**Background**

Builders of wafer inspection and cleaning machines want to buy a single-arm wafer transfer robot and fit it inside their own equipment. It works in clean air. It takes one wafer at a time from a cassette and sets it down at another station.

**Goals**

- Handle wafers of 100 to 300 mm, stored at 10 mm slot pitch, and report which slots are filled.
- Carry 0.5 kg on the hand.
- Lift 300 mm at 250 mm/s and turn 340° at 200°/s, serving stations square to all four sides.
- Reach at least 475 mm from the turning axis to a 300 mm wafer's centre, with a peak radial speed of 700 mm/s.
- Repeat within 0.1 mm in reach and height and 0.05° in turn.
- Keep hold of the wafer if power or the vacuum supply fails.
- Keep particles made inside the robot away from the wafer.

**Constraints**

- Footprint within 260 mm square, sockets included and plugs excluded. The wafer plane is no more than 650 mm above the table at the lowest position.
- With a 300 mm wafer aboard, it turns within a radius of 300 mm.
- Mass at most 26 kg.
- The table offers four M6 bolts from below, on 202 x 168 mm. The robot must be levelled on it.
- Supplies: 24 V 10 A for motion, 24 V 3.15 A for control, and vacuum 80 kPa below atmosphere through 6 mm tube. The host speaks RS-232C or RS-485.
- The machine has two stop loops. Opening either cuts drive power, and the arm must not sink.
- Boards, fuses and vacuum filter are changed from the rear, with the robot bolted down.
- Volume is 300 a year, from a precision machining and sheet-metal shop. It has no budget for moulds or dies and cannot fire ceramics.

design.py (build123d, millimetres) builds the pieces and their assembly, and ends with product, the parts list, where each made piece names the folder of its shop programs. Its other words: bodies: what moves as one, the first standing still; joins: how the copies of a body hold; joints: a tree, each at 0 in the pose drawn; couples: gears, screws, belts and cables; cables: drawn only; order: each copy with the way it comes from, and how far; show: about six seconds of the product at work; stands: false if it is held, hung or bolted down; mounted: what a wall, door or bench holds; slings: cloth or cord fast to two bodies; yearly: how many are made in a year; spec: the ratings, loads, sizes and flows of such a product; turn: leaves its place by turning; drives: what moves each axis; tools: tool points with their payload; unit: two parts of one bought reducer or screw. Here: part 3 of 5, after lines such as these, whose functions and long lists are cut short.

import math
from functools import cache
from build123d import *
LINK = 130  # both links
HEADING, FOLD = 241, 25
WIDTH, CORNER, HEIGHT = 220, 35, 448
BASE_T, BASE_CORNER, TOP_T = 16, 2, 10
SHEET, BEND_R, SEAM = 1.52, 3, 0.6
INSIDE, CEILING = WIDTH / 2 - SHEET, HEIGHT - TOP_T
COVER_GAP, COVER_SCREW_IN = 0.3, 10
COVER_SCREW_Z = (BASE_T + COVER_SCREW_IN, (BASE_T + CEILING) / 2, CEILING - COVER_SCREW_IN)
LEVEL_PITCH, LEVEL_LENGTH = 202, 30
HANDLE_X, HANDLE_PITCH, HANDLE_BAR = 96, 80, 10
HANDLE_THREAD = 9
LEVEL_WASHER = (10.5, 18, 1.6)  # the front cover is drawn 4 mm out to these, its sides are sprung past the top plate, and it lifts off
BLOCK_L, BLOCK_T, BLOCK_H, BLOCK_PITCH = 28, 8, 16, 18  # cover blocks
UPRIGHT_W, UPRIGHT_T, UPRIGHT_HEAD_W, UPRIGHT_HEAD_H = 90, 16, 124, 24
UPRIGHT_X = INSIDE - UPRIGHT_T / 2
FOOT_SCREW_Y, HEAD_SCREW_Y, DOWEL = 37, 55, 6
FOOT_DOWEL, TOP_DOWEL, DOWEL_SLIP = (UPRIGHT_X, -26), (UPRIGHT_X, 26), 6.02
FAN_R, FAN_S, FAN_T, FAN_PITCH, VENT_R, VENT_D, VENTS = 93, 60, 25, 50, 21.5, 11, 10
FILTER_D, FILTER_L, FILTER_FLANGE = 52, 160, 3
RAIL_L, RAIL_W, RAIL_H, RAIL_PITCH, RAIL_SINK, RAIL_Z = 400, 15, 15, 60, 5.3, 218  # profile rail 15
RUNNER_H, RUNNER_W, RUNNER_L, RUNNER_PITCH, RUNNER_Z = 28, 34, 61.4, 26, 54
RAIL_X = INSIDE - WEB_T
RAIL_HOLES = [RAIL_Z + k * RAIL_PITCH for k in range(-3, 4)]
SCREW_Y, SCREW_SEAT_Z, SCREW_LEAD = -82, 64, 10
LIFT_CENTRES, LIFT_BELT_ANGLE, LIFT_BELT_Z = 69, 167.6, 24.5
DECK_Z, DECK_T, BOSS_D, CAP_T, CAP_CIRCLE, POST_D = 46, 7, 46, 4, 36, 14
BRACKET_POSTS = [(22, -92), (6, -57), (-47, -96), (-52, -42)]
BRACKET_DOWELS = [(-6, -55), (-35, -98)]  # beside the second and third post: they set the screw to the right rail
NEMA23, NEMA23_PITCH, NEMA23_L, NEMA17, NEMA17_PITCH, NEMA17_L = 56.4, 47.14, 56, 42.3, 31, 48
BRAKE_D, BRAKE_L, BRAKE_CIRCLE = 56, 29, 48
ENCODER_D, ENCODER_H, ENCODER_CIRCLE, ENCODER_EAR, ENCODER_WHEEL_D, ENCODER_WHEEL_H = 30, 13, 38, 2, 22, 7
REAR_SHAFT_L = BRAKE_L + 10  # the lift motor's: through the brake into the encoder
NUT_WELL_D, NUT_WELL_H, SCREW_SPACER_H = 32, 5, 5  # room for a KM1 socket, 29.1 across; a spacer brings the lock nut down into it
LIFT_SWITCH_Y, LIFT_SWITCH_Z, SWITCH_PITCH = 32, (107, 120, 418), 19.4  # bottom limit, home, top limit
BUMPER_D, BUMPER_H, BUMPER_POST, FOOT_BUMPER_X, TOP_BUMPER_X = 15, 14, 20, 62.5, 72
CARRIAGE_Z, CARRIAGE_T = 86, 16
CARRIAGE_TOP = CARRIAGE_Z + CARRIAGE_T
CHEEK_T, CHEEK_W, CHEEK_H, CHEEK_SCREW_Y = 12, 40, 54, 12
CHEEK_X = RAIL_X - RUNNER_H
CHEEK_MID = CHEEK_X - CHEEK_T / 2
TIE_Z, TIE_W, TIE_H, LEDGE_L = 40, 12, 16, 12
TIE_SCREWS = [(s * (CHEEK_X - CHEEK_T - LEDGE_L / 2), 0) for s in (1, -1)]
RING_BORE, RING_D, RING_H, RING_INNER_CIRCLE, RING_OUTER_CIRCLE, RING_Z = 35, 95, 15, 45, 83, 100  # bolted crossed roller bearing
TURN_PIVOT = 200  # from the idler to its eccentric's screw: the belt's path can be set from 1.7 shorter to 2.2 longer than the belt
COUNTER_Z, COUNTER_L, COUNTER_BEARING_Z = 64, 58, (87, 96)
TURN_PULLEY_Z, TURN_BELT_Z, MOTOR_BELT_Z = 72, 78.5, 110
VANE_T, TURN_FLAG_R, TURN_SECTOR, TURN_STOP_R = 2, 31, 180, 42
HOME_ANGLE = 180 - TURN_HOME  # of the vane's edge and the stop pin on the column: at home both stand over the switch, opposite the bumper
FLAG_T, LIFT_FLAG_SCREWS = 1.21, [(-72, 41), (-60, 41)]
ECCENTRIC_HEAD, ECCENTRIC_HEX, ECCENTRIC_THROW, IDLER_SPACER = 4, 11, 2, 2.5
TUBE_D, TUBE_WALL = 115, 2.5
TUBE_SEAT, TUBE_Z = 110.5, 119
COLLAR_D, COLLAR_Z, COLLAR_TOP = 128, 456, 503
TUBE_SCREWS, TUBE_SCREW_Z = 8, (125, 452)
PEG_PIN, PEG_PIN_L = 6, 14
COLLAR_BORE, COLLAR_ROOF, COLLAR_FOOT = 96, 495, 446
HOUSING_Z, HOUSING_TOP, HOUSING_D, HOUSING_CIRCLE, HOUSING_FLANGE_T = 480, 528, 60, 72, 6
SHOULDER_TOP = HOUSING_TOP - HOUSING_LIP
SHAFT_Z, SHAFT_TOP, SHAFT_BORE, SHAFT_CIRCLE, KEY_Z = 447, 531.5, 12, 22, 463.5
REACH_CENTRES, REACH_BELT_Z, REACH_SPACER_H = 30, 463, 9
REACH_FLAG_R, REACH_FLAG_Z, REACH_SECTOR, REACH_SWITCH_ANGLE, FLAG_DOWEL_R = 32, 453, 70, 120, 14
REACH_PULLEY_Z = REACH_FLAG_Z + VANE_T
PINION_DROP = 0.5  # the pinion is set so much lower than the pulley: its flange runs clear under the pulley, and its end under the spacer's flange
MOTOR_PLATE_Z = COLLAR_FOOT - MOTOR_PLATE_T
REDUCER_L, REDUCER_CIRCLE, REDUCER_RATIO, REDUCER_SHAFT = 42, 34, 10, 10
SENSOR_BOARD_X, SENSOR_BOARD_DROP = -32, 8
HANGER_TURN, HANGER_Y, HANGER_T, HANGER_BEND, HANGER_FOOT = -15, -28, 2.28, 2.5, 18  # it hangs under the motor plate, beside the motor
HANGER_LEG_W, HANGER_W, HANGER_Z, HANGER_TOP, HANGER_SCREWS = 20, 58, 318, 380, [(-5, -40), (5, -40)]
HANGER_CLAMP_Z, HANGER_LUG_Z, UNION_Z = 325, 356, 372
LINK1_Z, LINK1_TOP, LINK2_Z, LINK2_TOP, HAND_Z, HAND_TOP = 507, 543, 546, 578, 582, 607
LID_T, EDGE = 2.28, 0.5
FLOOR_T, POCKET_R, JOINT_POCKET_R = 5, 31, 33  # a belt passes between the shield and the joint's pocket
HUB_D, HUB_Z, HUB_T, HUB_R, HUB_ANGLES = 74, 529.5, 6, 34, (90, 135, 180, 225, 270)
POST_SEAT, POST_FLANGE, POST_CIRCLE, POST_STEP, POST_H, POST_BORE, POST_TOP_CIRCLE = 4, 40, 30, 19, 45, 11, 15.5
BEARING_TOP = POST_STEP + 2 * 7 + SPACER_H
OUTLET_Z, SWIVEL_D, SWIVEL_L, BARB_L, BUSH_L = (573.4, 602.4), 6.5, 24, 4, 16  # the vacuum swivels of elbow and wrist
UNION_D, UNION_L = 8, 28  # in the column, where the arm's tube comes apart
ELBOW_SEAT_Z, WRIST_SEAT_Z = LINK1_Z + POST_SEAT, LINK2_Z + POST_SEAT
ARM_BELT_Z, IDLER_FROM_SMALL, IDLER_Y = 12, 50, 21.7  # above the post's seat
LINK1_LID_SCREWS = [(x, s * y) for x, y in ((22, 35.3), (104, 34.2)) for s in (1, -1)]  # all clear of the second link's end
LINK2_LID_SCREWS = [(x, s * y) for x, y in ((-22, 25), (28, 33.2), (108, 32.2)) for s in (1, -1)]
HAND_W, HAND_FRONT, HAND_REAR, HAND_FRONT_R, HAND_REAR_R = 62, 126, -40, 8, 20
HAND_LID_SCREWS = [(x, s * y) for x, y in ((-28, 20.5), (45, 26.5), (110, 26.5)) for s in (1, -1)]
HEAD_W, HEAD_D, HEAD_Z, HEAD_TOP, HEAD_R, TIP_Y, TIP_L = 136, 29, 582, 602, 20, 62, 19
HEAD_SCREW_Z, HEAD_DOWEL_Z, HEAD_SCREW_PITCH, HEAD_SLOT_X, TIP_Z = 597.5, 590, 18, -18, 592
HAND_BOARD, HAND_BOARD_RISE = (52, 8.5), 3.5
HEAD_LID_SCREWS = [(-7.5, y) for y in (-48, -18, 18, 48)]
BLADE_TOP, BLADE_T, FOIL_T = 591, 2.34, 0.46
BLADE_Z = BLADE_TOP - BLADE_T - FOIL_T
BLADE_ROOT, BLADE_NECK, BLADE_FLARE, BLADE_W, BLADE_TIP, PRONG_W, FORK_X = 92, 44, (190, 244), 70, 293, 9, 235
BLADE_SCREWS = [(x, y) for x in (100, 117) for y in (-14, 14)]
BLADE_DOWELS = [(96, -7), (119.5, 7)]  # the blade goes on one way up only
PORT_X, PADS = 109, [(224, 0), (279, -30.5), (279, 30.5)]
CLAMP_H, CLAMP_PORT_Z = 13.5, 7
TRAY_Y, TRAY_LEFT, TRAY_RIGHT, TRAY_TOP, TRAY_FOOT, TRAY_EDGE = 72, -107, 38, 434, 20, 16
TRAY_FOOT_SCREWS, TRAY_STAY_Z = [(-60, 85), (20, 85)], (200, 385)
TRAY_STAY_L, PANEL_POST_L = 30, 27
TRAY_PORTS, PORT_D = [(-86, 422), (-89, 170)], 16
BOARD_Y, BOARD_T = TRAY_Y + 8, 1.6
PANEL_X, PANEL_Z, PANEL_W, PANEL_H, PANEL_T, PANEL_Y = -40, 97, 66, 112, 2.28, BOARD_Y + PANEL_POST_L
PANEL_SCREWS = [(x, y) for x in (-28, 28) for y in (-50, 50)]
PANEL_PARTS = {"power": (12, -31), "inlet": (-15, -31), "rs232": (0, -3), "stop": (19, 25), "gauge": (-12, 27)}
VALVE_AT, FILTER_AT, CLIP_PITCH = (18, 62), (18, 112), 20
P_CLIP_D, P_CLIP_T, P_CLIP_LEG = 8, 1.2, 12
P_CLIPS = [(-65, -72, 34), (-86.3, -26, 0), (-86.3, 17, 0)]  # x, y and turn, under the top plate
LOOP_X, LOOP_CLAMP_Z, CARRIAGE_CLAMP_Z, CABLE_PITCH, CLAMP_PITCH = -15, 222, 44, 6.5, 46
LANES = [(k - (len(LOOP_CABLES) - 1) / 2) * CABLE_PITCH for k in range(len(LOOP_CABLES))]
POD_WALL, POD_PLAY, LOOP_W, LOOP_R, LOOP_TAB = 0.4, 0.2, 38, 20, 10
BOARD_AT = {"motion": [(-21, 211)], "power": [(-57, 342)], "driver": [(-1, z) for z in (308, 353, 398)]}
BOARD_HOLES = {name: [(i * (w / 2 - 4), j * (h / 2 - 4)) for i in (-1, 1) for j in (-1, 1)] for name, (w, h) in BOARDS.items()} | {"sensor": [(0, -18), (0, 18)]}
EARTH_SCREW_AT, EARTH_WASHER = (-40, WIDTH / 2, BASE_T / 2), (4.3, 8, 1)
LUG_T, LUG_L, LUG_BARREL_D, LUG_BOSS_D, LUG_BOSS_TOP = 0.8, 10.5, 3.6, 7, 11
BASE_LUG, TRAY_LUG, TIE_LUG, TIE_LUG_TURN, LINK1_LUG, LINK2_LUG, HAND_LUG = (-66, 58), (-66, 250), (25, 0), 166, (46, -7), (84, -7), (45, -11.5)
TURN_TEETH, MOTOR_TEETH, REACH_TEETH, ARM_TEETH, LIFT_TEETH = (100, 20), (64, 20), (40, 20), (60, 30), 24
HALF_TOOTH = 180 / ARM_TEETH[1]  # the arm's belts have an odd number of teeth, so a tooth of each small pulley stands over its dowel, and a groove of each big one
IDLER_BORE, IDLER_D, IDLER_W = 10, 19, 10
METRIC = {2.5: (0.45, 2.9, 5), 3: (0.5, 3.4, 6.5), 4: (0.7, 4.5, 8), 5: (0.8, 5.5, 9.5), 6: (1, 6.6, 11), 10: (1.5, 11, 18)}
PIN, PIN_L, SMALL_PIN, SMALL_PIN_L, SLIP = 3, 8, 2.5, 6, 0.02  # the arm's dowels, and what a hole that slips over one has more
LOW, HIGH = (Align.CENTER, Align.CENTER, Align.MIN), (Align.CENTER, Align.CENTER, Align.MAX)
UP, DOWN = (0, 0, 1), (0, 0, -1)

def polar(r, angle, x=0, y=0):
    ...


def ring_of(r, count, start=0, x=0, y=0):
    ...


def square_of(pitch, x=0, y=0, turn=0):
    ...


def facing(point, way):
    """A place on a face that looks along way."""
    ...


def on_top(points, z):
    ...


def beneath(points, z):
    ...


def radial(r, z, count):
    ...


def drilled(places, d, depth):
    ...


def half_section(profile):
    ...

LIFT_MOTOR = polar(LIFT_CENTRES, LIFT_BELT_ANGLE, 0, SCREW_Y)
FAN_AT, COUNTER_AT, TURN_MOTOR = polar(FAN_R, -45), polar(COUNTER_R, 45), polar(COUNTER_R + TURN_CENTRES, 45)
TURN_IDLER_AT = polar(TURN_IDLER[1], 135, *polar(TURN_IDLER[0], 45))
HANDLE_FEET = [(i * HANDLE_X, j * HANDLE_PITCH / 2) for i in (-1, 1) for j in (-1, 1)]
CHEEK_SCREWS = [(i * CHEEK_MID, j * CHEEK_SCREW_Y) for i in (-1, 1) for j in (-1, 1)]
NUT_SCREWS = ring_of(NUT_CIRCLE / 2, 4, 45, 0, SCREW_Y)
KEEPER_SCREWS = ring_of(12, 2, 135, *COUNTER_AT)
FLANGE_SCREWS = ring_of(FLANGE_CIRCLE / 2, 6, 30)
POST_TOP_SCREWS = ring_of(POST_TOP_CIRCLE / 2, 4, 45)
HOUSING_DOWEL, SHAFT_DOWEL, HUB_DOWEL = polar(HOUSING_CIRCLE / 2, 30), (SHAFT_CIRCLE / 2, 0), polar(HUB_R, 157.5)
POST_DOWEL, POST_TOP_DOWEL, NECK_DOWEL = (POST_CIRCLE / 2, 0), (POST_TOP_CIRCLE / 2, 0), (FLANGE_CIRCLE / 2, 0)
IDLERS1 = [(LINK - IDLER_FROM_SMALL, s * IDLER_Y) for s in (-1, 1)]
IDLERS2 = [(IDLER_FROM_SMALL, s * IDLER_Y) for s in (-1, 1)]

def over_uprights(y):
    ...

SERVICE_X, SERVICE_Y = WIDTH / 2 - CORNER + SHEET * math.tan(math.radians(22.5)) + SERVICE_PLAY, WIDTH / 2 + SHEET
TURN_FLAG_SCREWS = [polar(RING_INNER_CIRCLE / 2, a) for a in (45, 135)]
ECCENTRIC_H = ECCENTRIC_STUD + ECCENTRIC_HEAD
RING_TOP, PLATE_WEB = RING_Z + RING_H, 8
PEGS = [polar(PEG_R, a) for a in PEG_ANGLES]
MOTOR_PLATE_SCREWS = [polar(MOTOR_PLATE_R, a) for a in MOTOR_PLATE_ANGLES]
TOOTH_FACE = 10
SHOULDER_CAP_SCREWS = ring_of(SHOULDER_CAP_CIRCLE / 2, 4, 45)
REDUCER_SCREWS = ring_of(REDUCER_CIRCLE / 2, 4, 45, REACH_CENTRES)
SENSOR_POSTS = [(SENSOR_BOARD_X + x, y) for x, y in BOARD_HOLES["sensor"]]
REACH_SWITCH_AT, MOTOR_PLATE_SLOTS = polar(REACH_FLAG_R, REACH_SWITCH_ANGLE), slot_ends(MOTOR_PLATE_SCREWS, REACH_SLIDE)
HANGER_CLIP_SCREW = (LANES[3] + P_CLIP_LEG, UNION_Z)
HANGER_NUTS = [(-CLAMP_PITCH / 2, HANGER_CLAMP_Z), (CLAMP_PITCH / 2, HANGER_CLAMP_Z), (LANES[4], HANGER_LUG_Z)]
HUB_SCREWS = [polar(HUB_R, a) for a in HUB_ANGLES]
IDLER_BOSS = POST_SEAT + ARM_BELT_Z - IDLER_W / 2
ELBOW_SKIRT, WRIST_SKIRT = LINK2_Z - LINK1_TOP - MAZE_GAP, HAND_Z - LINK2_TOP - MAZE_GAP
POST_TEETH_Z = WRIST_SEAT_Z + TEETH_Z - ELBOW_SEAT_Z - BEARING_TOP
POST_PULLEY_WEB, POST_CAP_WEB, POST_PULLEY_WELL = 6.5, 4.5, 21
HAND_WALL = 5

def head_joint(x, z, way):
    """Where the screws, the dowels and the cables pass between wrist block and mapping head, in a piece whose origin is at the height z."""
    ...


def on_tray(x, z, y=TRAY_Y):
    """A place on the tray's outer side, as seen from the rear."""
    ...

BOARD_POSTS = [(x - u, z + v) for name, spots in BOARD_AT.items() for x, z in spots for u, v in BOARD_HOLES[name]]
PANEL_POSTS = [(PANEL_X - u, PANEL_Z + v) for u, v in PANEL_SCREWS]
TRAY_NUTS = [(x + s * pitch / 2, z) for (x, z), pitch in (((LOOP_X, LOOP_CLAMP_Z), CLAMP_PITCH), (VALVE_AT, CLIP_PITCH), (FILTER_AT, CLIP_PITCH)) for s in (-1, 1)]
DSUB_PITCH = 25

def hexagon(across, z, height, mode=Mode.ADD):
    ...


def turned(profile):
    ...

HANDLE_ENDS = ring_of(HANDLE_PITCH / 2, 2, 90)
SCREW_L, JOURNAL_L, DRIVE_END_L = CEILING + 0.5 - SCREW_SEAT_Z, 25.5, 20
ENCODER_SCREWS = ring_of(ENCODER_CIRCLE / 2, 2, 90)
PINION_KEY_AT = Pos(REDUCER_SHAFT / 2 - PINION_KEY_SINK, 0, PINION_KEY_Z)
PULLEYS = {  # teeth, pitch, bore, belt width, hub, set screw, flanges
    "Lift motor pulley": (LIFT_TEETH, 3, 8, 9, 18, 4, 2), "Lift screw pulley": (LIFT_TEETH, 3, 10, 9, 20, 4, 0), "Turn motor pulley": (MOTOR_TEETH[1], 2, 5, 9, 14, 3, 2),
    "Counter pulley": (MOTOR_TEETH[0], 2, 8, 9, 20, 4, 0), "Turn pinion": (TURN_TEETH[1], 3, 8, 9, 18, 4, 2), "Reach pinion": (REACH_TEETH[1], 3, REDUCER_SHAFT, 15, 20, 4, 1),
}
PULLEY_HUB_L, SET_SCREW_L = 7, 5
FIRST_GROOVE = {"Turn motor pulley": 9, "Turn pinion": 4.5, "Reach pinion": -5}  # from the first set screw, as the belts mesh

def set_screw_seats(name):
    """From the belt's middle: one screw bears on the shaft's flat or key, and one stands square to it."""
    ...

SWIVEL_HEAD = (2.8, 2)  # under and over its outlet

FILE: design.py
@cache
def make_swivel_body():
    """z = 0 is the height of the outlet."""
    # The tubes are drawn up to the barbs that they are pushed over
    top = -SWIVEL_HEAD[0] - 0.2
    foot = top - SWIVEL_L
    return turned([(1.8, foot - BARB_L), (2.8, foot - BARB_L), (2.8, foot), (SWIVEL_D, foot, 0.4), (SWIVEL_D, top), (3.56, top), (3.56, top - 12), (1.8, top - 12)])


@cache
def make_swivel_head():
    under, over = SWIVEL_HEAD
    with BuildPart() as head:
        revolve(half_section([(0, -under - 12), (3.5, -under - 12), (3.5, -under), (SWIVEL_D, -under), (SWIVEL_D, over, 0.4), (0, over)]), Axis.Z)
        outlet = facing((SWIVEL_D / 2 + BARB_L, 0, 0), (1, 0, 0))
        with Locations(outlet):
            Cylinder(1.4, BARB_L + 1, align=HIGH)
        drilled([outlet], 1.6, BARB_L + SWIVEL_D / 2)
        drilled(on_top([(0, 0)], 1), 1.8, under + 13)
    return head.part


def make_socket(thread, flange, front, bore):
    """A round panel socket; its flange lies behind the panel, under z = 0."""
    return turned([(0, -11), (thread - 3, -11), (thread - 3, -2.5), (flange, -2.5), (flange, 0), (thread, 0), (thread, front, 0.5), (bore, front), (bore, 2), (0, 2)])


def make_bulkhead():
    return turned([(4, -14), (12, -14), (12, -4), (18, -4), (18, 0), (14, 0), (14, 12, 0.5), (11, 12), (11, 15), (6, 15), (6, -2), (4, -2)])


def make_dsub():
    with BuildPart() as socket:
        Box(30.8, 12.5, 4, align=HIGH)
        Box(19.2, 10.8, 10, align=HIGH)
        with BuildSketch():
            Trapezoid(17, 8.3, 80)
            fillet(vertices(), 2)
        extrude(amount=6)
        drilled(on_top(ring_of(DSUB_PITCH / 2, 2), 0), 3, 4)
    return socket.part


GAUGE_DEPTH, TEE_H, TEE_L = 18, 11, 31


def make_vacuum_sensor():
    with BuildPart() as sensor:
        Box(30, 30, 4, align=LOW)
        Box(27, 27, GAUGE_DEPTH, align=HIGH)
        fillet(sensor.edges().filter_by(Axis.Z), 1.5)
        with Locations((0, 4, 4)):
            Box(22, 12, 0.4, align=HIGH, mode=Mode.SUBTRACT)
        drilled(beneath([(0, 0)], -GAUGE_DEPTH), 5, 5)
    return sensor.part


def make_vacuum_tee():
    """Its M5 branch screws into the sensor; the tube runs through it along x."""
    with BuildPart() as tee:
        revolve(half_section([(0, -4), (5, -4), (5, 0), (7.6, 0), (7.6, TEE_H), (0, TEE_H)]), Axis.Z)
        hexagon(8, 0, 4)
        with Locations((0, 0, TEE_H)):
            Cylinder(4.3, TEE_L, rotation=(0, 90, 0))
            Cylinder(2, TEE_L, rotation=(0, 90, 0), mode=Mode.SUBTRACT)
        drilled(on_top([(0, 0)], TEE_H), 2.5, TEE_H + 4)
    return tee.part


def make_sensor_clip():
    with BuildPart() as clip:
        with BuildSketch():
            RectangleRounded(31, 31, 2)
            RectangleRounded(27, 27, 1.5, mode=Mode.SUBTRACT)
        extrude(amount=-8)
    return clip.part


def make_inline_unit(length, height):
    """The vacuum valve or the filter, on its foot, with a 4 mm port at each end."""
    with BuildPart() as unit:
        Box(CLIP_PITCH + 8, 12, 4, align=LOW)
        Box(13, length, height, align=LOW)
        fillet(unit.edges().filter_by(Axis.Y).group_by(Axis.Z)[-1], 4)
        drilled(on_top(ring_of(CLIP_PITCH / 2, 2), 4), 3.2, 4)
        drilled([facing((0, length / 2, 10), (0, 1, 0))], 4, length)
    return unit.part


def make_fitting():
    with BuildPart() as fitting:
        revolve(half_section([(0, -4), (5, -4), (5, 0), (9.8, 0), (9.8, 14.5), (8, 14.5), (8, 16.7), (0, 16.7)]), Axis.Z)
        hexagon(10, 0, 4)
        drilled(on_top([(0, 0)], 16.7), 4, 15)
        drilled(on_top([(0, 0)], 16.7), 2.5, 20.7)
    return fitting.part


@cache
def make_mapper_tip():
    # The hexagon is a lock nut, tightened when the beam is aimed; it is drawn in one with the tip
    with BuildPart() as tip:
        revolve(half_section([(0, -6), (4, -6), (4, 0), (6.5, 0), (6.5, TIP_L - 7), (3, TIP_L), (0, TIP_L)]), Axis.Z)
        hexagon(7, 0, 2.5)
    return tip.part


# ==== Where everything stands

COLUMN = Rot(0, 0, HEADING)
LINK1 = COLUMN * Rot(0, 0, -90 - FOLD)
LINK2 = LINK1 * Pos(LINK, 0, 0) * Rot(0, 0, 180 + 2 * FOLD)
HAND = LINK2 * Pos(LINK, 0, 0) * Rot(0, 0, -90 - FOLD)
HEAD = HAND * Pos(HAND_REAR, 0, 0)
ELBOW, WRIST = LINK1 * Pos(LINK, 0, ELBOW_SEAT_Z), LINK2 * Pos(LINK, 0, WRIST_SEAT_Z)
PANEL = on_tray(PANEL_X, PANEL_Z, PANEL_Y)
SIDES = [Rot(0, 0, 0), Rot(0, 0, 180)]
FLIP, TURNED = Rot(180, 0, 0), Rot(0, 0, 45)
TRAY_OUT = TRAY_Y + SHEET


def up(z, frame=Location()):
    return frame * Pos(0, 0, z)


def within(frames, places):
    return [frame * at for frame in (frames if isinstance(frames, list) else [frames]) for at in places]


def on_panel(name, z=0):
    return PANEL * Pos(*PANEL_PARTS[name], z)


def on_hanger(x, z, y=HANGER_Y):
    return HANGER * Location(Plane(origin=(x, y, z), x_dir=(1, 0, 0), z_dir=(0, 1, 0)))


def on_rail(z):
    return within(SIDES, [Location(Plane(origin=(RAIL_X, 0, z), x_dir=UP, z_dir=(-1, 0, 0)))])


LIFT_MOTOR_AT, TURN_MOTOR_AT = Pos(*LIFT_MOTOR, DECK_Z) * TURNED * FLIP, Pos(*TURN_MOTOR, CARRIAGE_Z) * TURNED
BRAKE_AT, FAN_PLACE = LIFT_MOTOR_AT * Pos(0, 0, -NEMA23_L) * FLIP, Pos(*FAN_AT, BASE_T) * TURNED
ENCODER_AT = up(BRAKE_L, BRAKE_AT)
REDUCER_AT = COLUMN * Pos(REACH_CENTRES, 0, MOTOR_PLATE_Z)
SHOULDER_CAP_AT, HANGER = up(HOUSING_Z, COLUMN) * FLIP, COLUMN * Rot(0, 0, HANGER_TURN)
COUNTER = Pos(*COUNTER_AT) * Rot(0, 0, -45)
BLOCKS = within(SIDES, [Pos(0, BLOCK_T / 2 - INSIDE, BASE_T)]) + within(SIDES, [Pos(0, BLOCK_T / 2 - INSIDE, CEILING) * Rot(0, 180, 0)])
IDLERS = [Pos(*TURN_IDLER_AT, CARRIAGE_Z - IDLER_SPACER) * Rot(0, 0, TURN_PIVOT) * FLIP] + within(LINK1, on_top(IDLERS1, LINK1_Z + IDLER_BOSS)) + within(LINK2, on_top(IDLERS2, LINK2_Z + IDLER_BOSS))
IDLER_TOPS = within(IDLERS, [Pos(ECCENTRIC_THROW, 0, ECCENTRIC_H)])
CLIPS = [Pos(x, y, CEILING) * Rot(0, 0, turn) * FLIP for x, y, turn in P_CLIPS] + [on_hanger(LANES[3], UNION_Z)]
LIFT_SWITCHES = [Location(Plane(origin=(UPRIGHT_T - INSIDE, LIFT_SWITCH_Y, z), x_dir=(0, 1, 0), z_dir=(1, 0, 0))) for z in LIFT_SWITCH_Z]
TURN_SWITCH, REACH_SWITCH = Pos(-TURN_FLAG_R, 0, TIE_Z + TIE_H), COLUMN * Pos(*REACH_SWITCH_AT, MOTOR_PLATE_Z - 2) * Rot(0, 0, REACH_SWITCH_ANGLE)
CLAMPS = [Pos(LOOP_X, TIE_W / 2 + POD_WALL, CARRIAGE_CLAMP_Z), Pos(LOOP_X, TRAY_Y - POD_WALL, LOOP_CLAMP_Z) * FLIP, HANGER * Pos(0, HANGER_Y, HANGER_CLAMP_Z)]
LUGS = [Pos(*BASE_LUG, BASE_T), on_tray(*TRAY_LUG) * Rot(0, 180, 0), Pos(*TIE_LUG, TIE_Z + TIE_H) * Rot(0, 0, TIE_LUG_TURN), on_hanger(*HANGER_NUTS[2]) * Rot(0, 0, 90),
        LINK1 * Pos(*LINK1_LUG, LINK1_Z + LUG_BOSS_TOP) * Rot(0, 0, 90), LINK2 * Pos(*LINK2_LUG, LINK2_Z + LUG_BOSS_TOP) * Rot(0, 0, 90), HAND * Pos(*HAND_LUG, HAND_Z + LUG_BOSS_TOP) * Rot(0, 0, 180)]
SENSOR_BOARD_AT = COLUMN * Pos(SENSOR_BOARD_X, 0, MOTOR_PLATE_Z - SENSOR_BOARD_DROP) * Rot(0, 180, 0)
HAND_BOARD_AT = HAND * Pos(*HAND_BOARD, HAND_Z + FLOOR_T + HAND_BOARD_RISE) * Rot(0, 0, -90)
TURN_FLAG_AT, UNION_AT = COLUMN * Pos(0, 0, TURN_PULLEY_Z) * Rot(0, 0, HOME_ANGLE), (LANES[3], HANGER_Y + P_CLIP_T + P_CLIP_D / 2, UNION_Z - UNION_L / 2)
SWIVELS = [LINK2 * Pos(0, 0, OUTLET_Z[0]), HAND * Pos(0, 0, OUTLET_Z[1])]
INLINE_UNITS = [on_tray(*VALVE_AT, TRAY_OUT), on_tray(*FILTER_AT, TRAY_OUT)]
PULLEY_AT = {"Lift motor pulley": Pos(*LIFT_MOTOR, LIFT_BELT_Z) * TURNED * FLIP, "Lift screw pulley": Pos(0, SCREW_Y, LIFT_BELT_Z) * FLIP, "Turn motor pulley": Pos(*TURN_MOTOR, MOTOR_BELT_Z) * TURNED,
             "Counter pulley": up(MOTOR_BELT_Z, COUNTER) * FLIP, "Turn pinion": up(TURN_BELT_Z, COUNTER), "Reach pinion": COLUMN * Pos(REACH_CENTRES, 0, REACH_BELT_Z - PINION_DROP)}
BELT_RUNS = {  # wheels, pitch, width
    "Lift belt": ([(0, SCREW_Y, LIFT_TEETH, 0), (*LIFT_MOTOR, LIFT_TEETH, 45)], 3, 9),
    "Turn motor belt": ([(*COUNTER_AT, MOTOR_TEETH[0], -45), (*TURN_MOTOR, MOTOR_TEETH[1], 45 + FIRST_GROOVE["Turn motor pulley"])], 2, 9),
    "Turn belt": ([(0, 0, TURN_TEETH[0], HEADING), (*COUNTER_AT, TURN_TEETH[1], -45 + FIRST_GROOVE["Turn pinion"]), (*TURN_IDLER_AT, 0, 0)], 3, 9),
    "Reach belt": ([(0, 0, REACH_TEETH[0], -90 - FOLD), (REACH_CENTRES, 0, REACH_TEETH[1], FIRST_GROOVE["Reach pinion"])], 3, 15),
    "Elbow belt": ([(0, 0, ARM_TEETH[0], 90 + FOLD), (*IDLERS1[0], 0, 0), (LINK, 0, ARM_TEETH[1], 180 + 2 * FOLD + HALF_TOOTH), (*IDLERS1[1], 0, 0)], 3, 9),
    "Wrist belt": ([(0, 0, ARM_TEETH[1], -180 - 2 * FOLD + HALF_TOOTH), (*IDLERS2[0], 0, 0), (LINK, 0, ARM_TEETH[0], -90 - FOLD), (*IDLERS2[1], 0, 0)], 3, 9),
}
SWITCH_HOLES = on_top(ring_of(SWITCH_PITCH / 2, 2), 2)

CLAMP_HOLES = [facing((s * CLAMP_PITCH / 2, 7, 0), (0, 1, 0)) for s in (-1, 1)]

# All screws of the lift drive, carriage, column and arm, lids apart, get thread locker; only some names say so
SET_SCREW = " set screw, thread lock"
SCREWS = {  # size, and where each head bears
    "Foot screw": ("ISO4762 M5x20", beneath(over_uprights(FOOT_SCREW_Y), 6)),
    "Bracket screw": ("ISO4762 M5x20", beneath(BRACKET_POSTS, 6)),
    "Top screw": ("ISO4762 M5x16", on_top(over_uprights(HEAD_SCREW_Y), HEIGHT - 6.5)),
    "Levelling screw": (f"ISO4762 M10x{LEVEL_LENGTH}", on_top(square_of(LEVEL_PITCH), LEVEL_LENGTH)),
    "Handle screw": ("ISO4762 M5x12", beneath(HANDLE_FEET, CEILING + 5.5)),
    "Block screw": ("ISO4762 M3x20", within(BLOCKS, on_top(ring_of(BLOCK_PITCH / 2, 2), BLOCK_H))),
    "Cover screw": ("ISO7380 M3x8", [facing((0, -WIDTH / 2, z), (0, -1, 0)) for z in COVER_SCREW_Z[::2]] + within(SIDES, [facing((WIDTH / 2, 0, z), (1, 0, 0)) for z in COVER_SCREW_Z])),
    "Service cover screw": ("ISO7380 M3x8", [facing((0, SERVICE_Y, z), (0, 1, 0)) for z in COVER_SCREW_Z[::2]]),
    "Earth screw": ("ISO4762 M4x10", [up(EARTH_WASHER[2], facing(EARTH_SCREW_AT, (0, 1, 0)))]),
    "Lug screw": ("ISO4762 M3x6", within(LUGS, [up(LUG_T)])),
    "Rail screw": ("ISO4762 M4x16", within(on_rail(RAIL_Z), on_top([(z - RAIL_Z, 0) for z in RAIL_HOLES], RAIL_H - RAIL_SINK))),
    "Rail block screw": ("ISO4762 M4x12", within(on_rail(RUNNER_Z), on_top(square_of(RUNNER_PITCH), RUNNER_H + CHEEK_T - 4.2))),
    "Switch screw": ("ISO7380 M3x6", within(LIFT_SWITCHES + [TURN_SWITCH], SWITCH_HOLES) + within(REACH_SWITCH, beneath(ring_of(SWITCH_PITCH / 2, 2), 0))),
    "Fan screw": ("ISO4762 M4x35", within(FAN_PLACE, on_top(square_of(FAN_PITCH), FAN_T + FILTER_FLANGE))),
    "Lift motor screw": ("ISO4762 M4x20", within(LIFT_MOTOR_AT, beneath(square_of(NEMA23_PITCH), -5))),
    "Brake screw": ("ISO4762 M3x30", within(BRAKE_AT, on_top(ring_of(BRAKE_CIRCLE / 2, 3), BRAKE_L - 4))),
    "Encoder screw": ("ISO4762 M3x6", within(ENCODER_AT, on_top(ENCODER_SCREWS, ENCODER_EAR))),
    "Bearing cap screw": ("ISO10642 M3x10", on_top(ring_of(CAP_CIRCLE / 2, 4, 0, 0, SCREW_Y), SCREW_SEAT_Z + CAP_T)),
    "Ball nut screw": ("ISO4762 M5x25", on_top(NUT_SCREWS, CARRIAGE_TOP)),
    "Cheek screw": ("ISO4762 M5x16", on_top(CHEEK_SCREWS, CARRIAGE_TOP - 8)),
    "Tie bar screw": ("ISO4762 M4x25", on_top(TIE_SCREWS, TIE_Z + TIE_H)),
    "Carriage clamp screw": ("ISO4762 M3x16", within(CLAMPS[0], CLAMP_HOLES)),
    "Tray clamp screw": ("ISO4762 M3x12", within(CLAMPS[1], CLAMP_HOLES)),
    "Hanger clamp screw": ("ISO4762 M3x12", within(CLAMPS[2], CLAMP_HOLES)),
    "Hanger screw": ("ISO4762 M3x8", within(HANGER, beneath(HANGER_SCREWS, MOTOR_PLATE_Z - HANGER_T))),
    "Lift flag screw": ("ISO7380 M3x6", on_top(LIFT_FLAG_SCREWS, CARRIAGE_TOP + FLAG_T)),
    "Turn flag screw": ("ISO10642 M3x8", within(TURN_FLAG_AT, beneath(TURN_FLAG_SCREWS, -VANE_T))),
    "Keeper screw": ("ISO7380 M3x6", on_top(KEEPER_SCREWS, CARRIAGE_TOP + 0.8)),
    "Turn motor screw": ("ISO7380 M3x20", within(TURN_MOTOR_AT, on_top(square_of(NEMA17_PITCH), CARRIAGE_T + 0.8))),
    "Turn bearing screw": ("ISO4762 M4x20", on_top(ring_of(RING_OUTER_CIRCLE / 2, 8, 22.5), RING_TOP - 4.4)),
    "Turning plate screw": ("ISO4762 M4x16", within(COLUMN, on_top(ring_of(RING_INNER_CIRCLE / 2, 8), RING_TOP + PLATE_WEB))),
    "Turn pulley screw": ("ISO4762 M4x25", within(COLUMN, beneath(ring_of(RING_INNER_CIRCLE / 2, 4, 45), TURN_PULLEY_Z + 9))),
    "Turn idler screw, thread lock": ("ISO4762 M3x25", IDLER_TOPS[:1]),
    "Arm idler screw, thread lock": ("ISO4762 M3x20", IDLER_TOPS[1:]),
    "Clip screw": ("ISO7380 M4x8", within(CLIPS, [Pos(P_CLIP_LEG, 0, 2 * P_CLIP_T + 0.8)])),
    "Lower tube screw, thread lock": ("ISO7380 M3x8", within(COLUMN, radial(TUBE_D / 2, TUBE_SCREW_Z[0], TUBE_SCREWS))),
    "Upper tube screw, thread lock": ("ISO7380 M3x8", within(COLUMN, radial(TUBE_D / 2, TUBE_SCREW_Z[1], TUBE_SCREWS))),
    "Housing screw": ("ISO4762 M3x10", within(COLUMN, on_top(ring_of(HOUSING_CIRCLE / 2, 6), COLLAR_TOP - 3.3))),
    "Shoulder cap screw": ("ISO10642 M3x10", within(SHOULDER_CAP_AT, on_top(SHOULDER_CAP_SCREWS, CAP_T))),
    "Motor plate screw": ("ISO4762 M3x10", within(COLUMN, beneath(MOTOR_PLATE_SCREWS, MOTOR_PLATE_Z))),
    "Reducer screw": ("ISO4762 M3x10", within(COLUMN, on_top(REDUCER_SCREWS, COLLAR_FOOT))),
    "Sensor board screw": ("ISO4762 M3x6", within([SENSOR_BOARD_AT, HAND_BOARD_AT], on_top(BOARD_HOLES["sensor"], BOARD_T))),
    "Shaft screw": ("ISO4762 M4x10", within(LINK1, on_top(ring_of(SHAFT_CIRCLE / 2, 4, 45), HUB_Z + HUB_T))),
    "Hub screw": ("ISO4762 M3x12", within(LINK1, on_top(HUB_SCREWS, HUB_Z + HUB_T))),
    "Post screw": ("ISO10642 M4x10", within([ELBOW, WRIST], beneath(ring_of(POST_CIRCLE / 2, 4, 45), -POST_SEAT))),
    "Post pulley screw": ("ISO4762 M2.5x10", within(ELBOW, on_top(POST_TOP_SCREWS, BEARING_TOP + POST_PULLEY_WEB))),
    "Post cap screw": ("ISO4762 M2.5x8", within(WRIST, on_top(POST_TOP_SCREWS, BEARING_TOP + POST_CAP_WEB))),
    "Elbow screw": ("ISO4762 M3x14", within(LINK2, on_top(FLANGE_SCREWS, LINK2_Z + FLOOR_T))),
    "Wrist screw": ("ISO4762 M3x14", within(HAND, on_top(FLANGE_SCREWS, HAND_Z + FLOOR_T))),
    "First lid screw": ("ISO10642 M2.5x6", within(LINK1, on_top(LINK1_LID_SCREWS, LINK1_TOP))),
    "Second lid screw": ("ISO10642 M2.5x6", within(LINK2, on_top(LINK2_LID_SCREWS, LINK2_TOP))),
    "Wrist lid screw": ("ISO10642 M2.5x6", within(HAND, on_top(HAND_LID_SCREWS, HAND_TOP))),
    "Head lid screw": ("ISO10642 M2.5x6", within(HEAD, beneath(HEAD_LID_SCREWS, HEAD_Z))),
    "Head screw": ("ISO4762 M3x10", within(HEAD, head_joint(HAND_WALL, 0, 1)[0])),
    "Blade screw": ("ISO4762 M3x16", within(HAND, on_top(BLADE_SCREWS, BLADE_TOP + CLAMP_H - 5.5))),
    "Tray foot screw": ("ISO4762 M4x10", on_top(TRAY_FOOT_SCREWS, BASE_T + SHEET)),
    "Tray stay screw": ("ISO7380 M4x8", [on_tray(-UPRIGHT_X, z, TRAY_OUT) for z in TRAY_STAY_Z]),
    "Board screw": ("ISO4762 M3x6", [on_tray(x, z, BOARD_Y + BOARD_T) for x, z in BOARD_POSTS]),
    "Panel screw": ("ISO10642 M3x6", within(PANEL, on_top(PANEL_SCREWS, PANEL_T))),
    "Valve screw": ("ISO4762 M3x8", within(INLINE_UNITS, on_top(ring_of(CLIP_PITCH / 2, 2), 4))),
    **{name + SET_SCREW: (f"ISO4026 M{PULLEYS[name][5]}x{SET_SCREW_L}", within(at, set_screw_seats(name))) for name, at in PULLEY_AT.items()},
}
DOWELS = {  # size, where each stands, and the copy that it is pressed into
    "Foot dowel": ((DOWEL, 16), on_top([FOOT_DOWEL], BASE_T - 8), ["Base plate-1"]),
    "Bracket dowel": ((DOWEL, 16), on_top(BRACKET_DOWELS, BASE_T - 8), 2 * ["Base plate-1"]),
    "Top dowel": ((DOWEL, 16), on_top([TOP_DOWEL], CEILING - 10), ["Upright-1"]),
    "Cheek dowel": ((DOWEL, 16), [Pos(CHEEK_MID, 0, CARRIAGE_Z - 8)], ["Carriage plate-1"]),
    "Housing dowel": ((PIN, PIN_L), [COLUMN * Pos(*HOUSING_DOWEL, COLLAR_ROOF - PIN_L / 2)], ["Shoulder housing-1"]),
    "Flag dowel": ((SMALL_PIN, SMALL_PIN_L), [LINK1 * Pos(0, -FLAG_DOWEL_R, REACH_FLAG_Z + 0.2)], ["Reach pulley-1"]),
    "Shaft dowel": ((PIN, PIN_L), [LINK1 * Pos(*SHAFT_DOWEL, SHAFT_TOP - PIN_L / 2)], ["Shoulder shaft-1"]),
    "Hub dowel": ((PIN, PIN_L), [LINK1 * Pos(*HUB_DOWEL, HUB_Z - PIN_L / 2)], ["First link-1"]),
    "Post dowel": ((PIN, PIN_L), within([ELBOW, WRIST], [Pos(*POST_DOWEL, -POST_SEAT)]), ["First link-1", "Second link-1"]),
    "Pulley dowel": ((SMALL_PIN, SMALL_PIN_L), [ELBOW * Pos(*POST_TOP_DOWEL, POST_H - SMALL_PIN_L / 2)], ["Joint post-1"]),
    "Neck dowel": ((PIN, PIN_L), [at * Pos(*NECK_DOWEL, z - PIN_L / 2) for at, z in ((LINK2, LINK2_Z - ELBOW_SKIRT), (HAND, HAND_Z - WRIST_SKIRT))], ["Elbow sleeve-1", "Wrist pulley-1"]),
    "Head dowel": ((PIN, PIN_L), within(HEAD, head_joint(-PIN_L / 2, 0, 1)[1]), 2 * ["Mapping head-1"]),
    "Blade dowel": ((PIN, PIN_L), within(HAND, on_top(BLADE_DOWELS, BLADE_TOP - 0.2 - PIN_L)), 2 * ["Wrist block-1"]),
}

PLACES = {
    "Base plate": [up(0)], "Top plate": [up(CEILING)], "Upright": within(SIDES, [Pos(INSIDE, 0, BASE_T)]), "Cover block": BLOCKS,
    "Front cover": [up(BASE_T + COVER_GAP)], "Rear cover": [up(BASE_T + COVER_GAP, SIDES[1])], "Service cover": [up(BASE_T + COVER_GAP, SIDES[1])],
    "Earth washer": [facing(EARTH_SCREW_AT, (0, 1, 0))], "Earth lug": LUGS,
    "Cable clip": CLIPS, "Clip washer": within(CLIPS, [Pos(P_CLIP_LEG, 0, 2 * P_CLIP_T)]),
    "Handle": on_top(ring_of(HANDLE_X, 2), HEIGHT), "Screw cap": on_top(over_uprights(HEAD_SCREW_Y), HEIGHT),
    "Levelling washer": on_top(square_of(LEVEL_PITCH), BASE_T), "Levelling nut": on_top(square_of(LEVEL_PITCH), BASE_T + LEVEL_WASHER[2]),
    "Lift bumper": on_top(ring_of(FOOT_BUMPER_X, 2), BASE_T) + on_top(ring_of(TOP_BUMPER_X, 2), CARRIAGE_TOP + BUMPER_POST), "Bumper post": on_top(ring_of(TOP_BUMPER_X, 2), CARRIAGE_TOP),
    "Fan frame": [FAN_PLACE], "Fan impeller": [up(4, FAN_PLACE)], "Fan filter": [up(FAN_T, FAN_PLACE)],
    "Rail": on_rail(RAIL_Z), "Rail block": on_rail(RUNNER_Z), "Photo switch": LIFT_SWITCHES + [TURN_SWITCH, REACH_SWITCH],
    "Lift bracket": [up(BASE_T)], "Bearing cap": [Pos(0, SCREW_Y, SCREW_SEAT_Z)], "Ball screw": [Pos(0, SCREW_Y, SCREW_SEAT_Z)], "Ball nut": [Pos(0, SCREW_Y, CARRIAGE_Z)],
    "Thrust bearing": [Pos(0, SCREW_Y, SCREW_SEAT_Z - z) for z in (16, 8)], "Top bearing": [Pos(0, SCREW_Y, SCREW_SEAT_Z + SCREW_L)],
    **{name: [Pos(0, SCREW_Y, SCREW_SEAT_Z - 16 - SCREW_SPACER_H)] for name in ("Screw spacer", "Screw lock nut")}, "Lift encoder": [ENCODER_AT], "Encoder wheel": [up(ENCODER_EAR, ENCODER_AT)],
    "Top bearing sleeve": [Pos(0, SCREW_Y, CEILING)], "Lift motor nut": within(LIFT_MOTOR_AT, on_top(square_of(NEMA23_PITCH), DECK_T)),
    "Lift motor": [LIFT_MOTOR_AT], "Lift rotor": [LIFT_MOTOR_AT], "Brake": [BRAKE_AT], "Brake hub": [up(1, BRAKE_AT)], "Lift belt": [up(LIFT_BELT_Z)],
    "Carriage plate": [up(CARRIAGE_Z)], "Cheek": within(SIDES, [Pos(CHEEK_X, 0, CARRIAGE_Z)]), "Tie bar": [up(TIE_Z)],
    "Cable clamp": CLAMPS, "Loop guide": [Pos(LOOP_X, 0, 0)], "Lift flag": [up(CARRIAGE_TOP)], "Turn bumper": [Pos(TURN_STOP_R, 0, TIE_Z + TIE_H)],
    "Turn motor": [TURN_MOTOR_AT], "Turn rotor": [TURN_MOTOR_AT], "Countershaft": [up(COUNTER_Z, COUNTER)], "Counter bearing": [Pos(*COUNTER_AT, z) for z in COUNTER_BEARING_Z],
    "Counter spacer": [Pos(*COUNTER_AT, z + 6) for z in COUNTER_BEARING_Z], "Counter bearing spacer": [Pos(*COUNTER_AT, COUNTER_BEARING_Z[0] + 6)],
    "Keeper washer": on_top(KEEPER_SCREWS, CARRIAGE_TOP), "Turn motor washer": within(TURN_MOTOR_AT, on_top(square_of(NEMA17_PITCH), CARRIAGE_T)), "Turn motor belt": [up(MOTOR_BELT_Z)], "Turn belt": [up(TURN_BELT_Z)],
    "Eccentric": IDLERS, "Idler bearing": IDLERS, "Idler spacer": [IDLERS[0] * Pos(ECCENTRIC_THROW, 0, -IDLER_SPACER)],
    "Turn bearing outer ring": [up(RING_Z)], "Turn bearing inner ring": [up(RING_Z, COLUMN)], "Turn pulley": [up(TURN_PULLEY_Z, COLUMN)], "Turn flag": [TURN_FLAG_AT],
    "Turn stop pin": [COLUMN * Pos(*polar(TURN_STOP_R, HOME_ANGLE), TURN_PULLEY_Z - 11)], "Turning plate": [up(RING_TOP, COLUMN)], "Column tube": [up(TUBE_Z, COLUMN)], "Collar": [up(COLLAR_Z, COLUMN)],
    "Stop peg": within(COLUMN, on_top(PEGS, COLLAR_TOP)), "Peg pin": within(COLUMN, on_top(PEGS, COLLAR_TOP - PEG_PIN_L / 2)),
    "Shoulder housing": [up(HOUSING_Z, COLUMN)], "Shoulder bearing": [up(z, COLUMN) for z in (HOUSING_Z, SHOULDER_TOP - 7)], "Shoulder shaft": [up(SHAFT_Z, LINK1)],
    "Shoulder outer spacer": [up(HOUSING_Z + 7, COLUMN)], "Shoulder cap": [SHOULDER_CAP_AT],
    "Shoulder spacer": [up(HOUSING_Z + 7, LINK1)], "Reach spacer": [up(HOUSING_Z - REACH_SPACER_H, LINK1)], "Tray grommet": [on_tray(*spot, TRAY_OUT) for spot in TRAY_PORTS],
    "Key": [LINK1 * Pos(7.5, 0, KEY_Z)], "Reach pulley": [up(REACH_PULLEY_Z, LINK1)], "Reach flag": [up(REACH_FLAG_Z, LINK1) * Rot(0, 0, -90 - REACH_SECTOR / 2)], "Shoulder lock nut": [up(REACH_FLAG_Z, LINK1)],
    "Reach motor plate": [up(MOTOR_PLATE_Z, COLUMN)], "Reach reducer": [REDUCER_AT], "Reach reducer output": [REDUCER_AT], "Reach motor": [up(-REDUCER_L, REDUCER_AT)],
    "Reach rotor": [up(-REDUCER_L, REDUCER_AT)], "Reach belt": [up(REACH_BELT_Z, COLUMN)], "Pinion key": [REDUCER_AT * PINION_KEY_AT],
    "Sensor board": [SENSOR_BOARD_AT, HAND_BOARD_AT], "Sensor board post": within(COLUMN, beneath(SENSOR_POSTS, MOTOR_PLATE_Z)), "Vacuum union": [HANGER * Pos(*UNION_AT)],
    "Cable hanger": [HANGER], "Hanger nut": [on_hanger(*spot, HANGER_Y - HANGER_T) * FLIP for spot in HANGER_NUTS], "Clip nut": [on_hanger(*HANGER_CLIP_SCREW, HANGER_Y - HANGER_T) * FLIP],
    "Shoulder hub": [up(HUB_Z, LINK1)], "First link": [up(LINK1_Z, LINK1)], "First lid": [up(LINK1_TOP - LID_T, LINK1)], "Elbow belt": [up(ELBOW_SEAT_Z + ARM_BELT_Z, LINK1)],
    "Joint post": [ELBOW, WRIST], "Swivel bush": [up(BEARING_TOP + web - BUSH_L, at) for at, web in ((ELBOW, POST_PULLEY_WEB), (WRIST, POST_CAP_WEB))], "Swivel body": SWIVELS, "Swivel head": SWIVELS,
    "Arm bearing": within([ELBOW, WRIST], [up(POST_STEP), up(BEARING_TOP - 7)]),
    "Inner spacer": within([ELBOW, WRIST], [up(POST_STEP + 7)]), "Outer spacer": within([ELBOW, WRIST], [up(POST_STEP + 7)]),
    "Elbow sleeve": [up(ELBOW_SEAT_Z, LINK2)], "Post pulley": [up(BEARING_TOP, ELBOW)], "Coil tray": [up(BEARING_TOP + POST_TEETH_Z + TOOTH_FACE, ELBOW)],
    "Second link": [up(LINK2_Z, LINK2)], "Second lid": [up(LINK2_TOP - LID_T, LINK2)], "Wrist belt": [up(WRIST_SEAT_Z + ARM_BELT_Z, LINK2)],
    "Wrist pulley": [up(WRIST_SEAT_Z, HAND)], "Post cap": [up(BEARING_TOP, WRIST)], "Wrist block": [up(HAND_Z, HAND)], "Wrist lid": [up(HAND_TOP - LID_T, HAND)],
    "Mapping head": [up(HEAD_Z + LID_T, HEAD)], "Head lid": [up(HEAD_Z, HEAD)], "Cable sleeve": within(HEAD, head_joint(HAND_WALL + 0.2, 0, -1)[2]),
    "Mapping emitter": [HEAD * facing((-HEAD_D, -TIP_Y, TIP_Z), (-1, 0, 0))], "Mapping receiver": [HEAD * facing((-HEAD_D, TIP_Y, TIP_Z), (-1, 0, 0))],
    "Blade foil": [up(BLADE_Z, HAND)], "Blade": [up(BLADE_Z + FOIL_T, HAND)], "Blade clamp": [up(BLADE_TOP, HAND)], "O-ring": [HAND * Pos(PORT_X, 0, BLADE_TOP + 0.575)],
    "Vacuum fitting": [HAND * Location(Plane(origin=(BLADE_ROOT, 0, BLADE_TOP + CLAMP_PORT_Z), x_dir=(0, 1, 0), z_dir=(-1, 0, 0)))],
    "Tray": [up(0)], "Tray stay": [on_tray(-UPRIGHT_X, z, TRAY_Y - TRAY_STAY_L) for z in TRAY_STAY_Z], "Clinch standoff": [on_tray(*spot) for spot in BOARD_POSTS + PANEL_POSTS],
    "Panel post": [on_tray(*spot, BOARD_Y) for spot in PANEL_POSTS], "Vacuum tee": [on_panel("gauge", PANEL_T - GAUGE_DEPTH) * FLIP * Rot(0, 0, 90)],
    "Clinch nut": [on_tray(*spot, TRAY_OUT) for spot in [*TRAY_NUTS[:2], TRAY_LUG]] + [on_tray(*spot) * FLIP for spot in TRAY_NUTS[2:]],
    **{name.capitalize() + " board": [on_tray(*spot, BOARD_Y) for spot in spots] for name, spots in BOARD_AT.items()},
    "Vacuum valve": INLINE_UNITS[:1], "Vacuum filter": INLINE_UNITS[1:], "Connector panel": [PANEL],
    "Power socket": [on_panel("power")], "Power socket nut": [on_panel("power", PANEL_T)], "Stop socket": [on_panel("stop")], "Stop socket nut": [on_panel("stop", PANEL_T)],
    "Vacuum inlet": [on_panel("inlet")], "Vacuum inlet nut": [on_panel("inlet", PANEL_T)], "Vacuum sensor": [on_panel("gauge", PANEL_T)], "Vacuum sensor clip": [on_panel("gauge")],
    "Serial socket": [on_panel("rs232")], "Jack screw": within(on_panel("rs232"), on_top(ring_of(DSUB_PITCH / 2, 2), PANEL_T)),
    **{name: [at] for name, at in PULLEY_AT.items()}, **{name: places for name, (_, places, *_) in (SCREWS | DOWELS).items()},
}
BEARINGS = {  # name as sold, and bore, outside and width
    "Thrust bearing": ("angular contact ball bearing 7001, 12 x 28 x 8", (12, 28, 8)), "Top bearing": ("BEARING 6800", (10, 19, 5)), "Counter bearing": ("BEARING 698", (8, 19, 6)),
    "Idler bearing": ("pair of sealed ball bearings 6800, side by side, 10 x 19 x 10", (IDLER_BORE, IDLER_D, IDLER_W)),  # each pair is drawn as one bearing
    # The arm's bearings stand in pairs, back to back
    "Shoulder bearing": ("sealed angular contact ball bearing 71806, 30 x 42 x 7, 4.5 kN", (30, 42, 7)), "Arm bearing": ("sealed angular contact ball bearing 71804, 20 x 32 x 7, 3.9 kN", (20, 32, 7)),
}
PLACES |= {name + ring: PLACES[name] for name in BEARINGS for ring in (" inner ring", " outer ring")}


# ==== The product's lists


def each(*names):
    """All copies of each name; (name, numbers) gives only those."""
    pairs = [name if isinstance(name, tuple) else (name, range(1, len(PLACES[name]) + 1)) for name in names]
    return [f"{name}-{k}" for name, numbers in pairs for k in numbers]


def xyz(vector):
    return [round(n, 4) for n in vector]


def spot(frame, x=0, y=0, z=0):
    return xyz((frame * Pos(x, y, z)).position)


def axis_of(place):
    return xyz(place.z_axis.direction)


def put(names, way=UP, travel=60):
    return {"put": [copy for name in (names if isinstance(names, list) else [names]) for copy in ([name] if name[0] == "@" else each(name))], "from": list(way), "travel": travel}


def screwed(name, numbers=None):
    """Steps for screws or pins, each along its own axis."""
    ways = {}
    for k in numbers or range(1, len(PLACES[name]) + 1):
        ways.setdefault(tuple(axis_of(PLACES[name][k - 1])), []).append(k)
    travel = float(SCREWS[name][0].split("x")[1]) + 8 if name in SCREWS else 14
    return [put((name, copies), way, travel) for way, copies in ways.items()]


def rings(name, k, way=UP, travel=60):
    return put([(name + " inner ring", [k]), (name + " outer ring", [k])], way, travel)


def pulley_on(name, way=UP, travel=30):
    return [put(name, way, travel), *screwed(name + SET_SCREW)]


def wound(belt):
    # An endless belt is looped slack over its flanged pulley and slid onto the other; then its motor is drawn back, or its eccentric turned
    return {"put": each(belt), "in_place": "wound"}


def idler_screw(k):
    return ("Turn idler screw, thread lock", [1]) if k == 1 else ("Arm idler screw, thread lock", [k - 1])


def idler_steps(k, way=UP):
    return [rings("Idler bearing", k, way, 30), put(("Eccentric", [k]), way, 30), *screwed(*idler_screw(k))]


def joint_steps(hub, k):
    return [put(hub), rings("Arm bearing", 2 * k - 1), put(("Outer spacer", [k])), put(("Inner spacer", [k])), rings("Arm bearing", 2 * k), *screwed("Neck dowel", [k])]


def rail_steps(k, way):
    """The block is slid aside for the lowest screw, and then takes its cheek."""
    first = (k - 1) * len(RAIL_HOLES) + 1
    return [put([("Rail", [k]), ("Rail block", [k])], way), *screwed("Rail screw", range(first + 1, first + len(RAIL_HOLES))), screwed("Rail screw", [first])[0] | {"aside": {f"Rail block-{k}": [0, 0, RAIL_PITCH]}},
            put(("Cheek", [k]), way), *screwed("Rail block screw", range(4 * k - 3, 4 * k + 1))]


def swivel_steps(k):
    return [put(("Swivel bush", [k])), put([("Swivel body", [k]), ("Swivel head", [k])])]


def idler_parts(*numbers):
    return [("Eccentric", numbers), ("Idler bearing inner ring", numbers), *map(idler_screw, numbers)]


def lug_parts(k):
    return [("Earth lug", [k]), ("Lug screw", [k])]


def lug_steps(k):
    return [*screwed("Earth lug", [k]), *screwed("Lug screw", [k])]


def hinge(name, on, moves, frame, **more):
    return {"name": name, "type": "hinge", "on": on, "moves": moves, "at": spot(frame), "axis": list(UP), **more}


def thread(d, place, low, high, male=False, pitch=None):
    return {"male": male, "d": d, "pitch": pitch or METRIC[d][0], "from": spot(place, z=high), "to": spot(place, z=low)}


def threads(d, places, depth):
    return [thread(d, place, -depth, 0) for place in places]


def bought(name, material, grams, finish=None, **more):
    return {"bought": name, "material": material, "grams": grams, "finish": finish or material, **more}


ORIGIN = Location()

ALLOY, SHEET_ALLOY, STAINLESS, ACETAL, STEEL = "aluminium 6061-T6", "aluminium 5052-H32", "stainless steel 303", "acetal (POM)", "steel"
SATIN = "#cfcfd3 anodised aluminium"
MADE = {
    (ALLOY, SATIN): ["Base plate", "Top plate", "Upright", "Cover block", "Lift bracket", "Bearing cap", "Carriage plate", "Cheek", "Tie bar", "Turn pulley", "Turning plate", "Collar", "Shoulder housing",
                     "Reach spacer", "Reach pulley", "Reach motor plate", "Shoulder hub", "First link", "Second link", "Elbow sleeve", "Wrist pulley", "Post pulley", "Post cap", "Wrist block", "Mapping head",
                     "Turn flag", "Reach flag", "Shoulder cap"],
    (ALLOY, "nickel"): ["Blade clamp"],
    (ALLOY, "#85838a anodised aluminium"): ["Column tube"],
    (ALLOY, "#85838a paint"): ["Blade"],
    (SHEET_ALLOY, "#85838a anodised aluminium"): ["Blade foil"],
    (SHEET_ALLOY, SATIN): ["Front cover", "Rear cover", "Service cover", "First lid", "Second lid", "Wrist lid", "Head lid", "Tray", "Connector panel"],
    (SHEET_ALLOY, "aluminium"): ["Cable hanger"],
    (STAINLESS, "stainless steel"): ["Countershaft", "Eccentric", "Shoulder shaft", "Shoulder spacer", "Shoulder outer spacer", "Joint post", "Inner spacer", "Outer spacer"],
    ("stainless steel 304", "stainless steel"): ["Lift flag"],
    (ACETAL, "white plastic"): ["Stop peg", "Cable clamp", "Swivel bush", "Coil tray"],
    ("FR4", "green plastic"): ["Motion board", "Power board", "Driver board", "Sensor board"],
}
LIFT_STEPPER, TURN_STEPPER = f"stepper motor NEMA 23 x 56, double shaft, the rear one {REAR_SHAFT_L} long, 1.2 N m, 4.2 A, 1.4 mH", "stepper motor NEMA 17 x 48, 0.55 N m, 2 A"
GEARED_STEPPER = f"stepper motor NEMA 17 x 48, 0.55 N m, 2 A, with precision planetary gearbox {REDUCER_RATIO}:1, 5 N m, backlash 3 arcmin, keyed shaft"
RAIL_UNIT, SCREW_UNIT = "profile rail and carriage 15, standard, light preload, 400 long, 11.4 kN", "ball screw and nut 16 x 10, thread 375 long, flange tapped M5, 10.8 kN"
TURN_BEARING, BRAKE_UNIT, FAN_UNIT = "crossed roller bearing with bolt holes in both rings, 35 x 95 x 15, static 22.3 kN", "spring-applied brake 1 N m, 24 V 9 W, bore 8, 56 x 29, with its own friction plate and two M3 for an encoder", "axial fan 60 x 60 x 25, 24 V 4 W, 60 m3/h, 150 Pa"
POWER_SOCKET, STOP_SOCKET = "round panel socket for the two 24 V supplies, M20 x 1, 4 pins, 10 A", "M12 panel socket, 8 pins, for both stop loops and RS-485, M16 x 1 mounting"
INLET, GAUGE = "push-in bulkhead union, 6 mm to 4 mm tube, M14 x 1", "digital vacuum sensor with display and panel clip, 24 V, 0 to -101 kPa"
BELT_LENGTHS = {"Lift belt": 210, "Turn motor belt": 158, "Turn belt": 348, "Reach belt": 153, "Elbow belt": 399, "Wrist belt": 399}
TOOTH_FORM = {2: "GT2", 3: "HTD 3M"}
BEARING_GRAMS = {"Thrust bearing": (5, 15), "Shoulder bearing": (8, 17), "Arm bearing": (5, 12), "Idler bearing": (3, 8)}
ENCODER_UNIT = "optical kit encoder, 200 lines, A and B, 5 V 30 mA, push-on wheel of bore 8, with lead"
SWIVEL_UNIT = "miniature swivel elbow for vacuum, 6.5 mm body, barbs for 4 mm tube"


def standoff(name, m, length, stud, grams):
    return bought(name, "brass", grams, "nickel", threads=[thread(m, ORIGIN, -stud, 0, True), thread(m, ORIGIN, length - min(2 * m, length - 1), length)])


def pulley(name):
    teeth, pitch, bore, width, hub, m, flanges = PULLEYS[name]
    material, grams, keyed = (STEEL, 30, ", keyway 3") if name == "Reach pinion" else ("aluminium", round(teeth * pitch / 4), "")
    sold = f"timing pulley {TOOTH_FORM[pitch]} with {teeth} teeth, {('no flanges', 'one flange', 'two flanges')[flanges]} and a {hub} mm hub, for {width} mm belt, bore {bore}{keyed}"
    return bought(sold, material, grams, threads=[thread(m, at, 0.5 - SET_SCREW_L, hub / 2 - math.hypot(at.position.X, at.position.Y)) for at in set_screw_seats(name)])


PIECES = {
    **{name: {"folder": name.lower().replace(" ", "_"), "material": material, "finish": finish} for (material, finish), names in MADE.items() for name in names},
    **{name: {"bought": size, "finish": "stainless steel"} for name, (size, _) in SCREWS.items()},
    **{name + ring: bought(sold, STEEL, BEARING_GRAMS[name][k]) if name in BEARING_GRAMS else {"bought": sold} for name, (sold, _) in BEARINGS.items() for k, ring in enumerate((" inner ring", " outer ring"))},
    **{name: pulley(name) for name in PULLEYS},
    **{name: {"bought": f"ISO2338 {d}x{length}"} for name, ((d, length), _, _) in DOWELS.items()},
    **{name: bought(f"timing belt {TOOTH_FORM[pitch]}, {BELT_LENGTHS[name]} long, {width} wide", "rubber", round(BELT_LENGTHS[name] * width / 400), "black rubber", flexible=True) for name, (_, pitch, width) in BELT_RUNS.items()},
    **{name: {"bought": size} for name, size in {"O-ring": "ORING 4x1.5", "Lift motor nut": "ISO4032 M4", "Clip washer": "ISO7089 M4", "Clinch standoff": "STANDOFF M3x8", "Clinch nut": "CLINCH M3",
                                                "Hanger nut": "CLINCH M3", "Clip nut": "CLINCH M4"}.items()},
    "Levelling nut": {"bought": "ISO4032 M10", "finish": "stainless steel"}, "Levelling washer": bought("small washer ISO 7092 M10, 18 x 1.6", "stainless steel", 2),
    "Turn stop pin": bought("hardened dowel pin 5 m6 x 20, steel, ISO 8734", STEEL, 3),
    "Peg pin": bought("grooved pin ISO 8740 6 x 14", STEEL, 3),  # its grooves, which bite into the peg, are not drawn
    "Idler spacer": bought("spacer sleeve 3.2 x 9 x 2.5", STEEL, 1), "Counter spacer": bought("spacer sleeve 8 x 11 x 3", STEEL, 1),
    **{name: bought("large washer ISO 7093 M3, 9 x 0.8", STEEL, 0.3) for name in ("Keeper washer", "Turn motor washer")},
    "Counter bearing spacer": bought("outer ring spacer 16 x 18.9 x 3", STEEL, 2), "Screw spacer": bought("ground inner ring spacer 12 x 17 x 5", STEEL, 4.4),
    "Earth lug": bought("crimp ring terminal M3 with toothed ring, to 1.5 mm2, tinned", "copper", 0.5, "tin"), "Earth washer": bought("serrated lock washer DIN 6798 A 4.3", "stainless steel", 0.2),
    "Key": bought("parallel key DIN 6885 A 4 x 4 x 12", STEEL, 1.4), "Pinion key": bought("parallel key DIN 6885 A 3 x 3 x 20", STEEL, 1.4),
    "Handle": bought(f"arched bow handle with round feet, {HANDLE_BAR} mm bar, {HANDLE_PITCH} centres, M5", STEEL, 72, "chrome", threads=threads(5, beneath(HANDLE_ENDS, 0), HANDLE_THREAD)),
    "Tray grommet": bought("rubber grommet for a 16 mm hole, 16 x 12, 1.5 mm panel", "rubber", 0.7, "black rubber"), "Cable clip": bought("nylon P-clip 8 mm, 10 wide, M4, black", "PA6", 0.8, "black plastic"),
    "Swivel body": bought(SWIVEL_UNIT, "stainless steel", 5), "Swivel head": bought(SWIVEL_UNIT, "stainless steel", 2), "Vacuum union": bought("push-in straight union, 4 mm tube", "PBT", 2, "grey plastic"),
    "Top bearing sleeve": bought("rubber bearing sleeve 19 x 23 x 5.8, NBR", "rubber", 1, "black rubber"),
    "Loop guide": bought("flat cable sleeve of lint-free polyester webbing, six pods, 38 wide", "polyester webbing", 12, "grey cloth"),
    "Screw cap": bought("silicone cap for an M5 counterbore", "silicone", 0.2, "white plastic"), "Cable sleeve": bought("silicone sleeve 10 x 12, 18 long", "silicone", 0.8, "white rubber"),
    "Lift bumper": bought("urethane bumper 15 x 14, 90 Shore A, with M4 stud", "rubber", 6, "black rubber", threads=[thread(4, ORIGIN, -7, 0, True)]),
    "Turn bumper": bought("urethane stop 8 x 11 on a steel core, M4 stud", "rubber", 3, "black rubber", threads=[thread(4, ORIGIN, -6, 0, True)]),
    "Bumper post": standoff("male-female hexagon standoff M4 x 20 + 8", 4, BUMPER_POST, 8, 7), "Tray stay": standoff("male-female hexagon standoff M4 x 30 + 8", 4, TRAY_STAY_L, 8, 11),
    "Panel post": standoff("male-female hexagon standoff M3 x 27 + 6", 3, PANEL_POST_L, 6, 6),
    "Sensor board post": standoff("male-female hexagon standoff M3 x 8 + 6", 3, SENSOR_BOARD_DROP, 6, 1.7), "Jack screw": standoff("D-sub jack screw M3", 3, 5, 5.5, 1),
    "Fan frame": bought(FAN_UNIT, "PBT", 38, "black plastic"), "Fan impeller": bought(FAN_UNIT, "PBT", 26, "black plastic"),
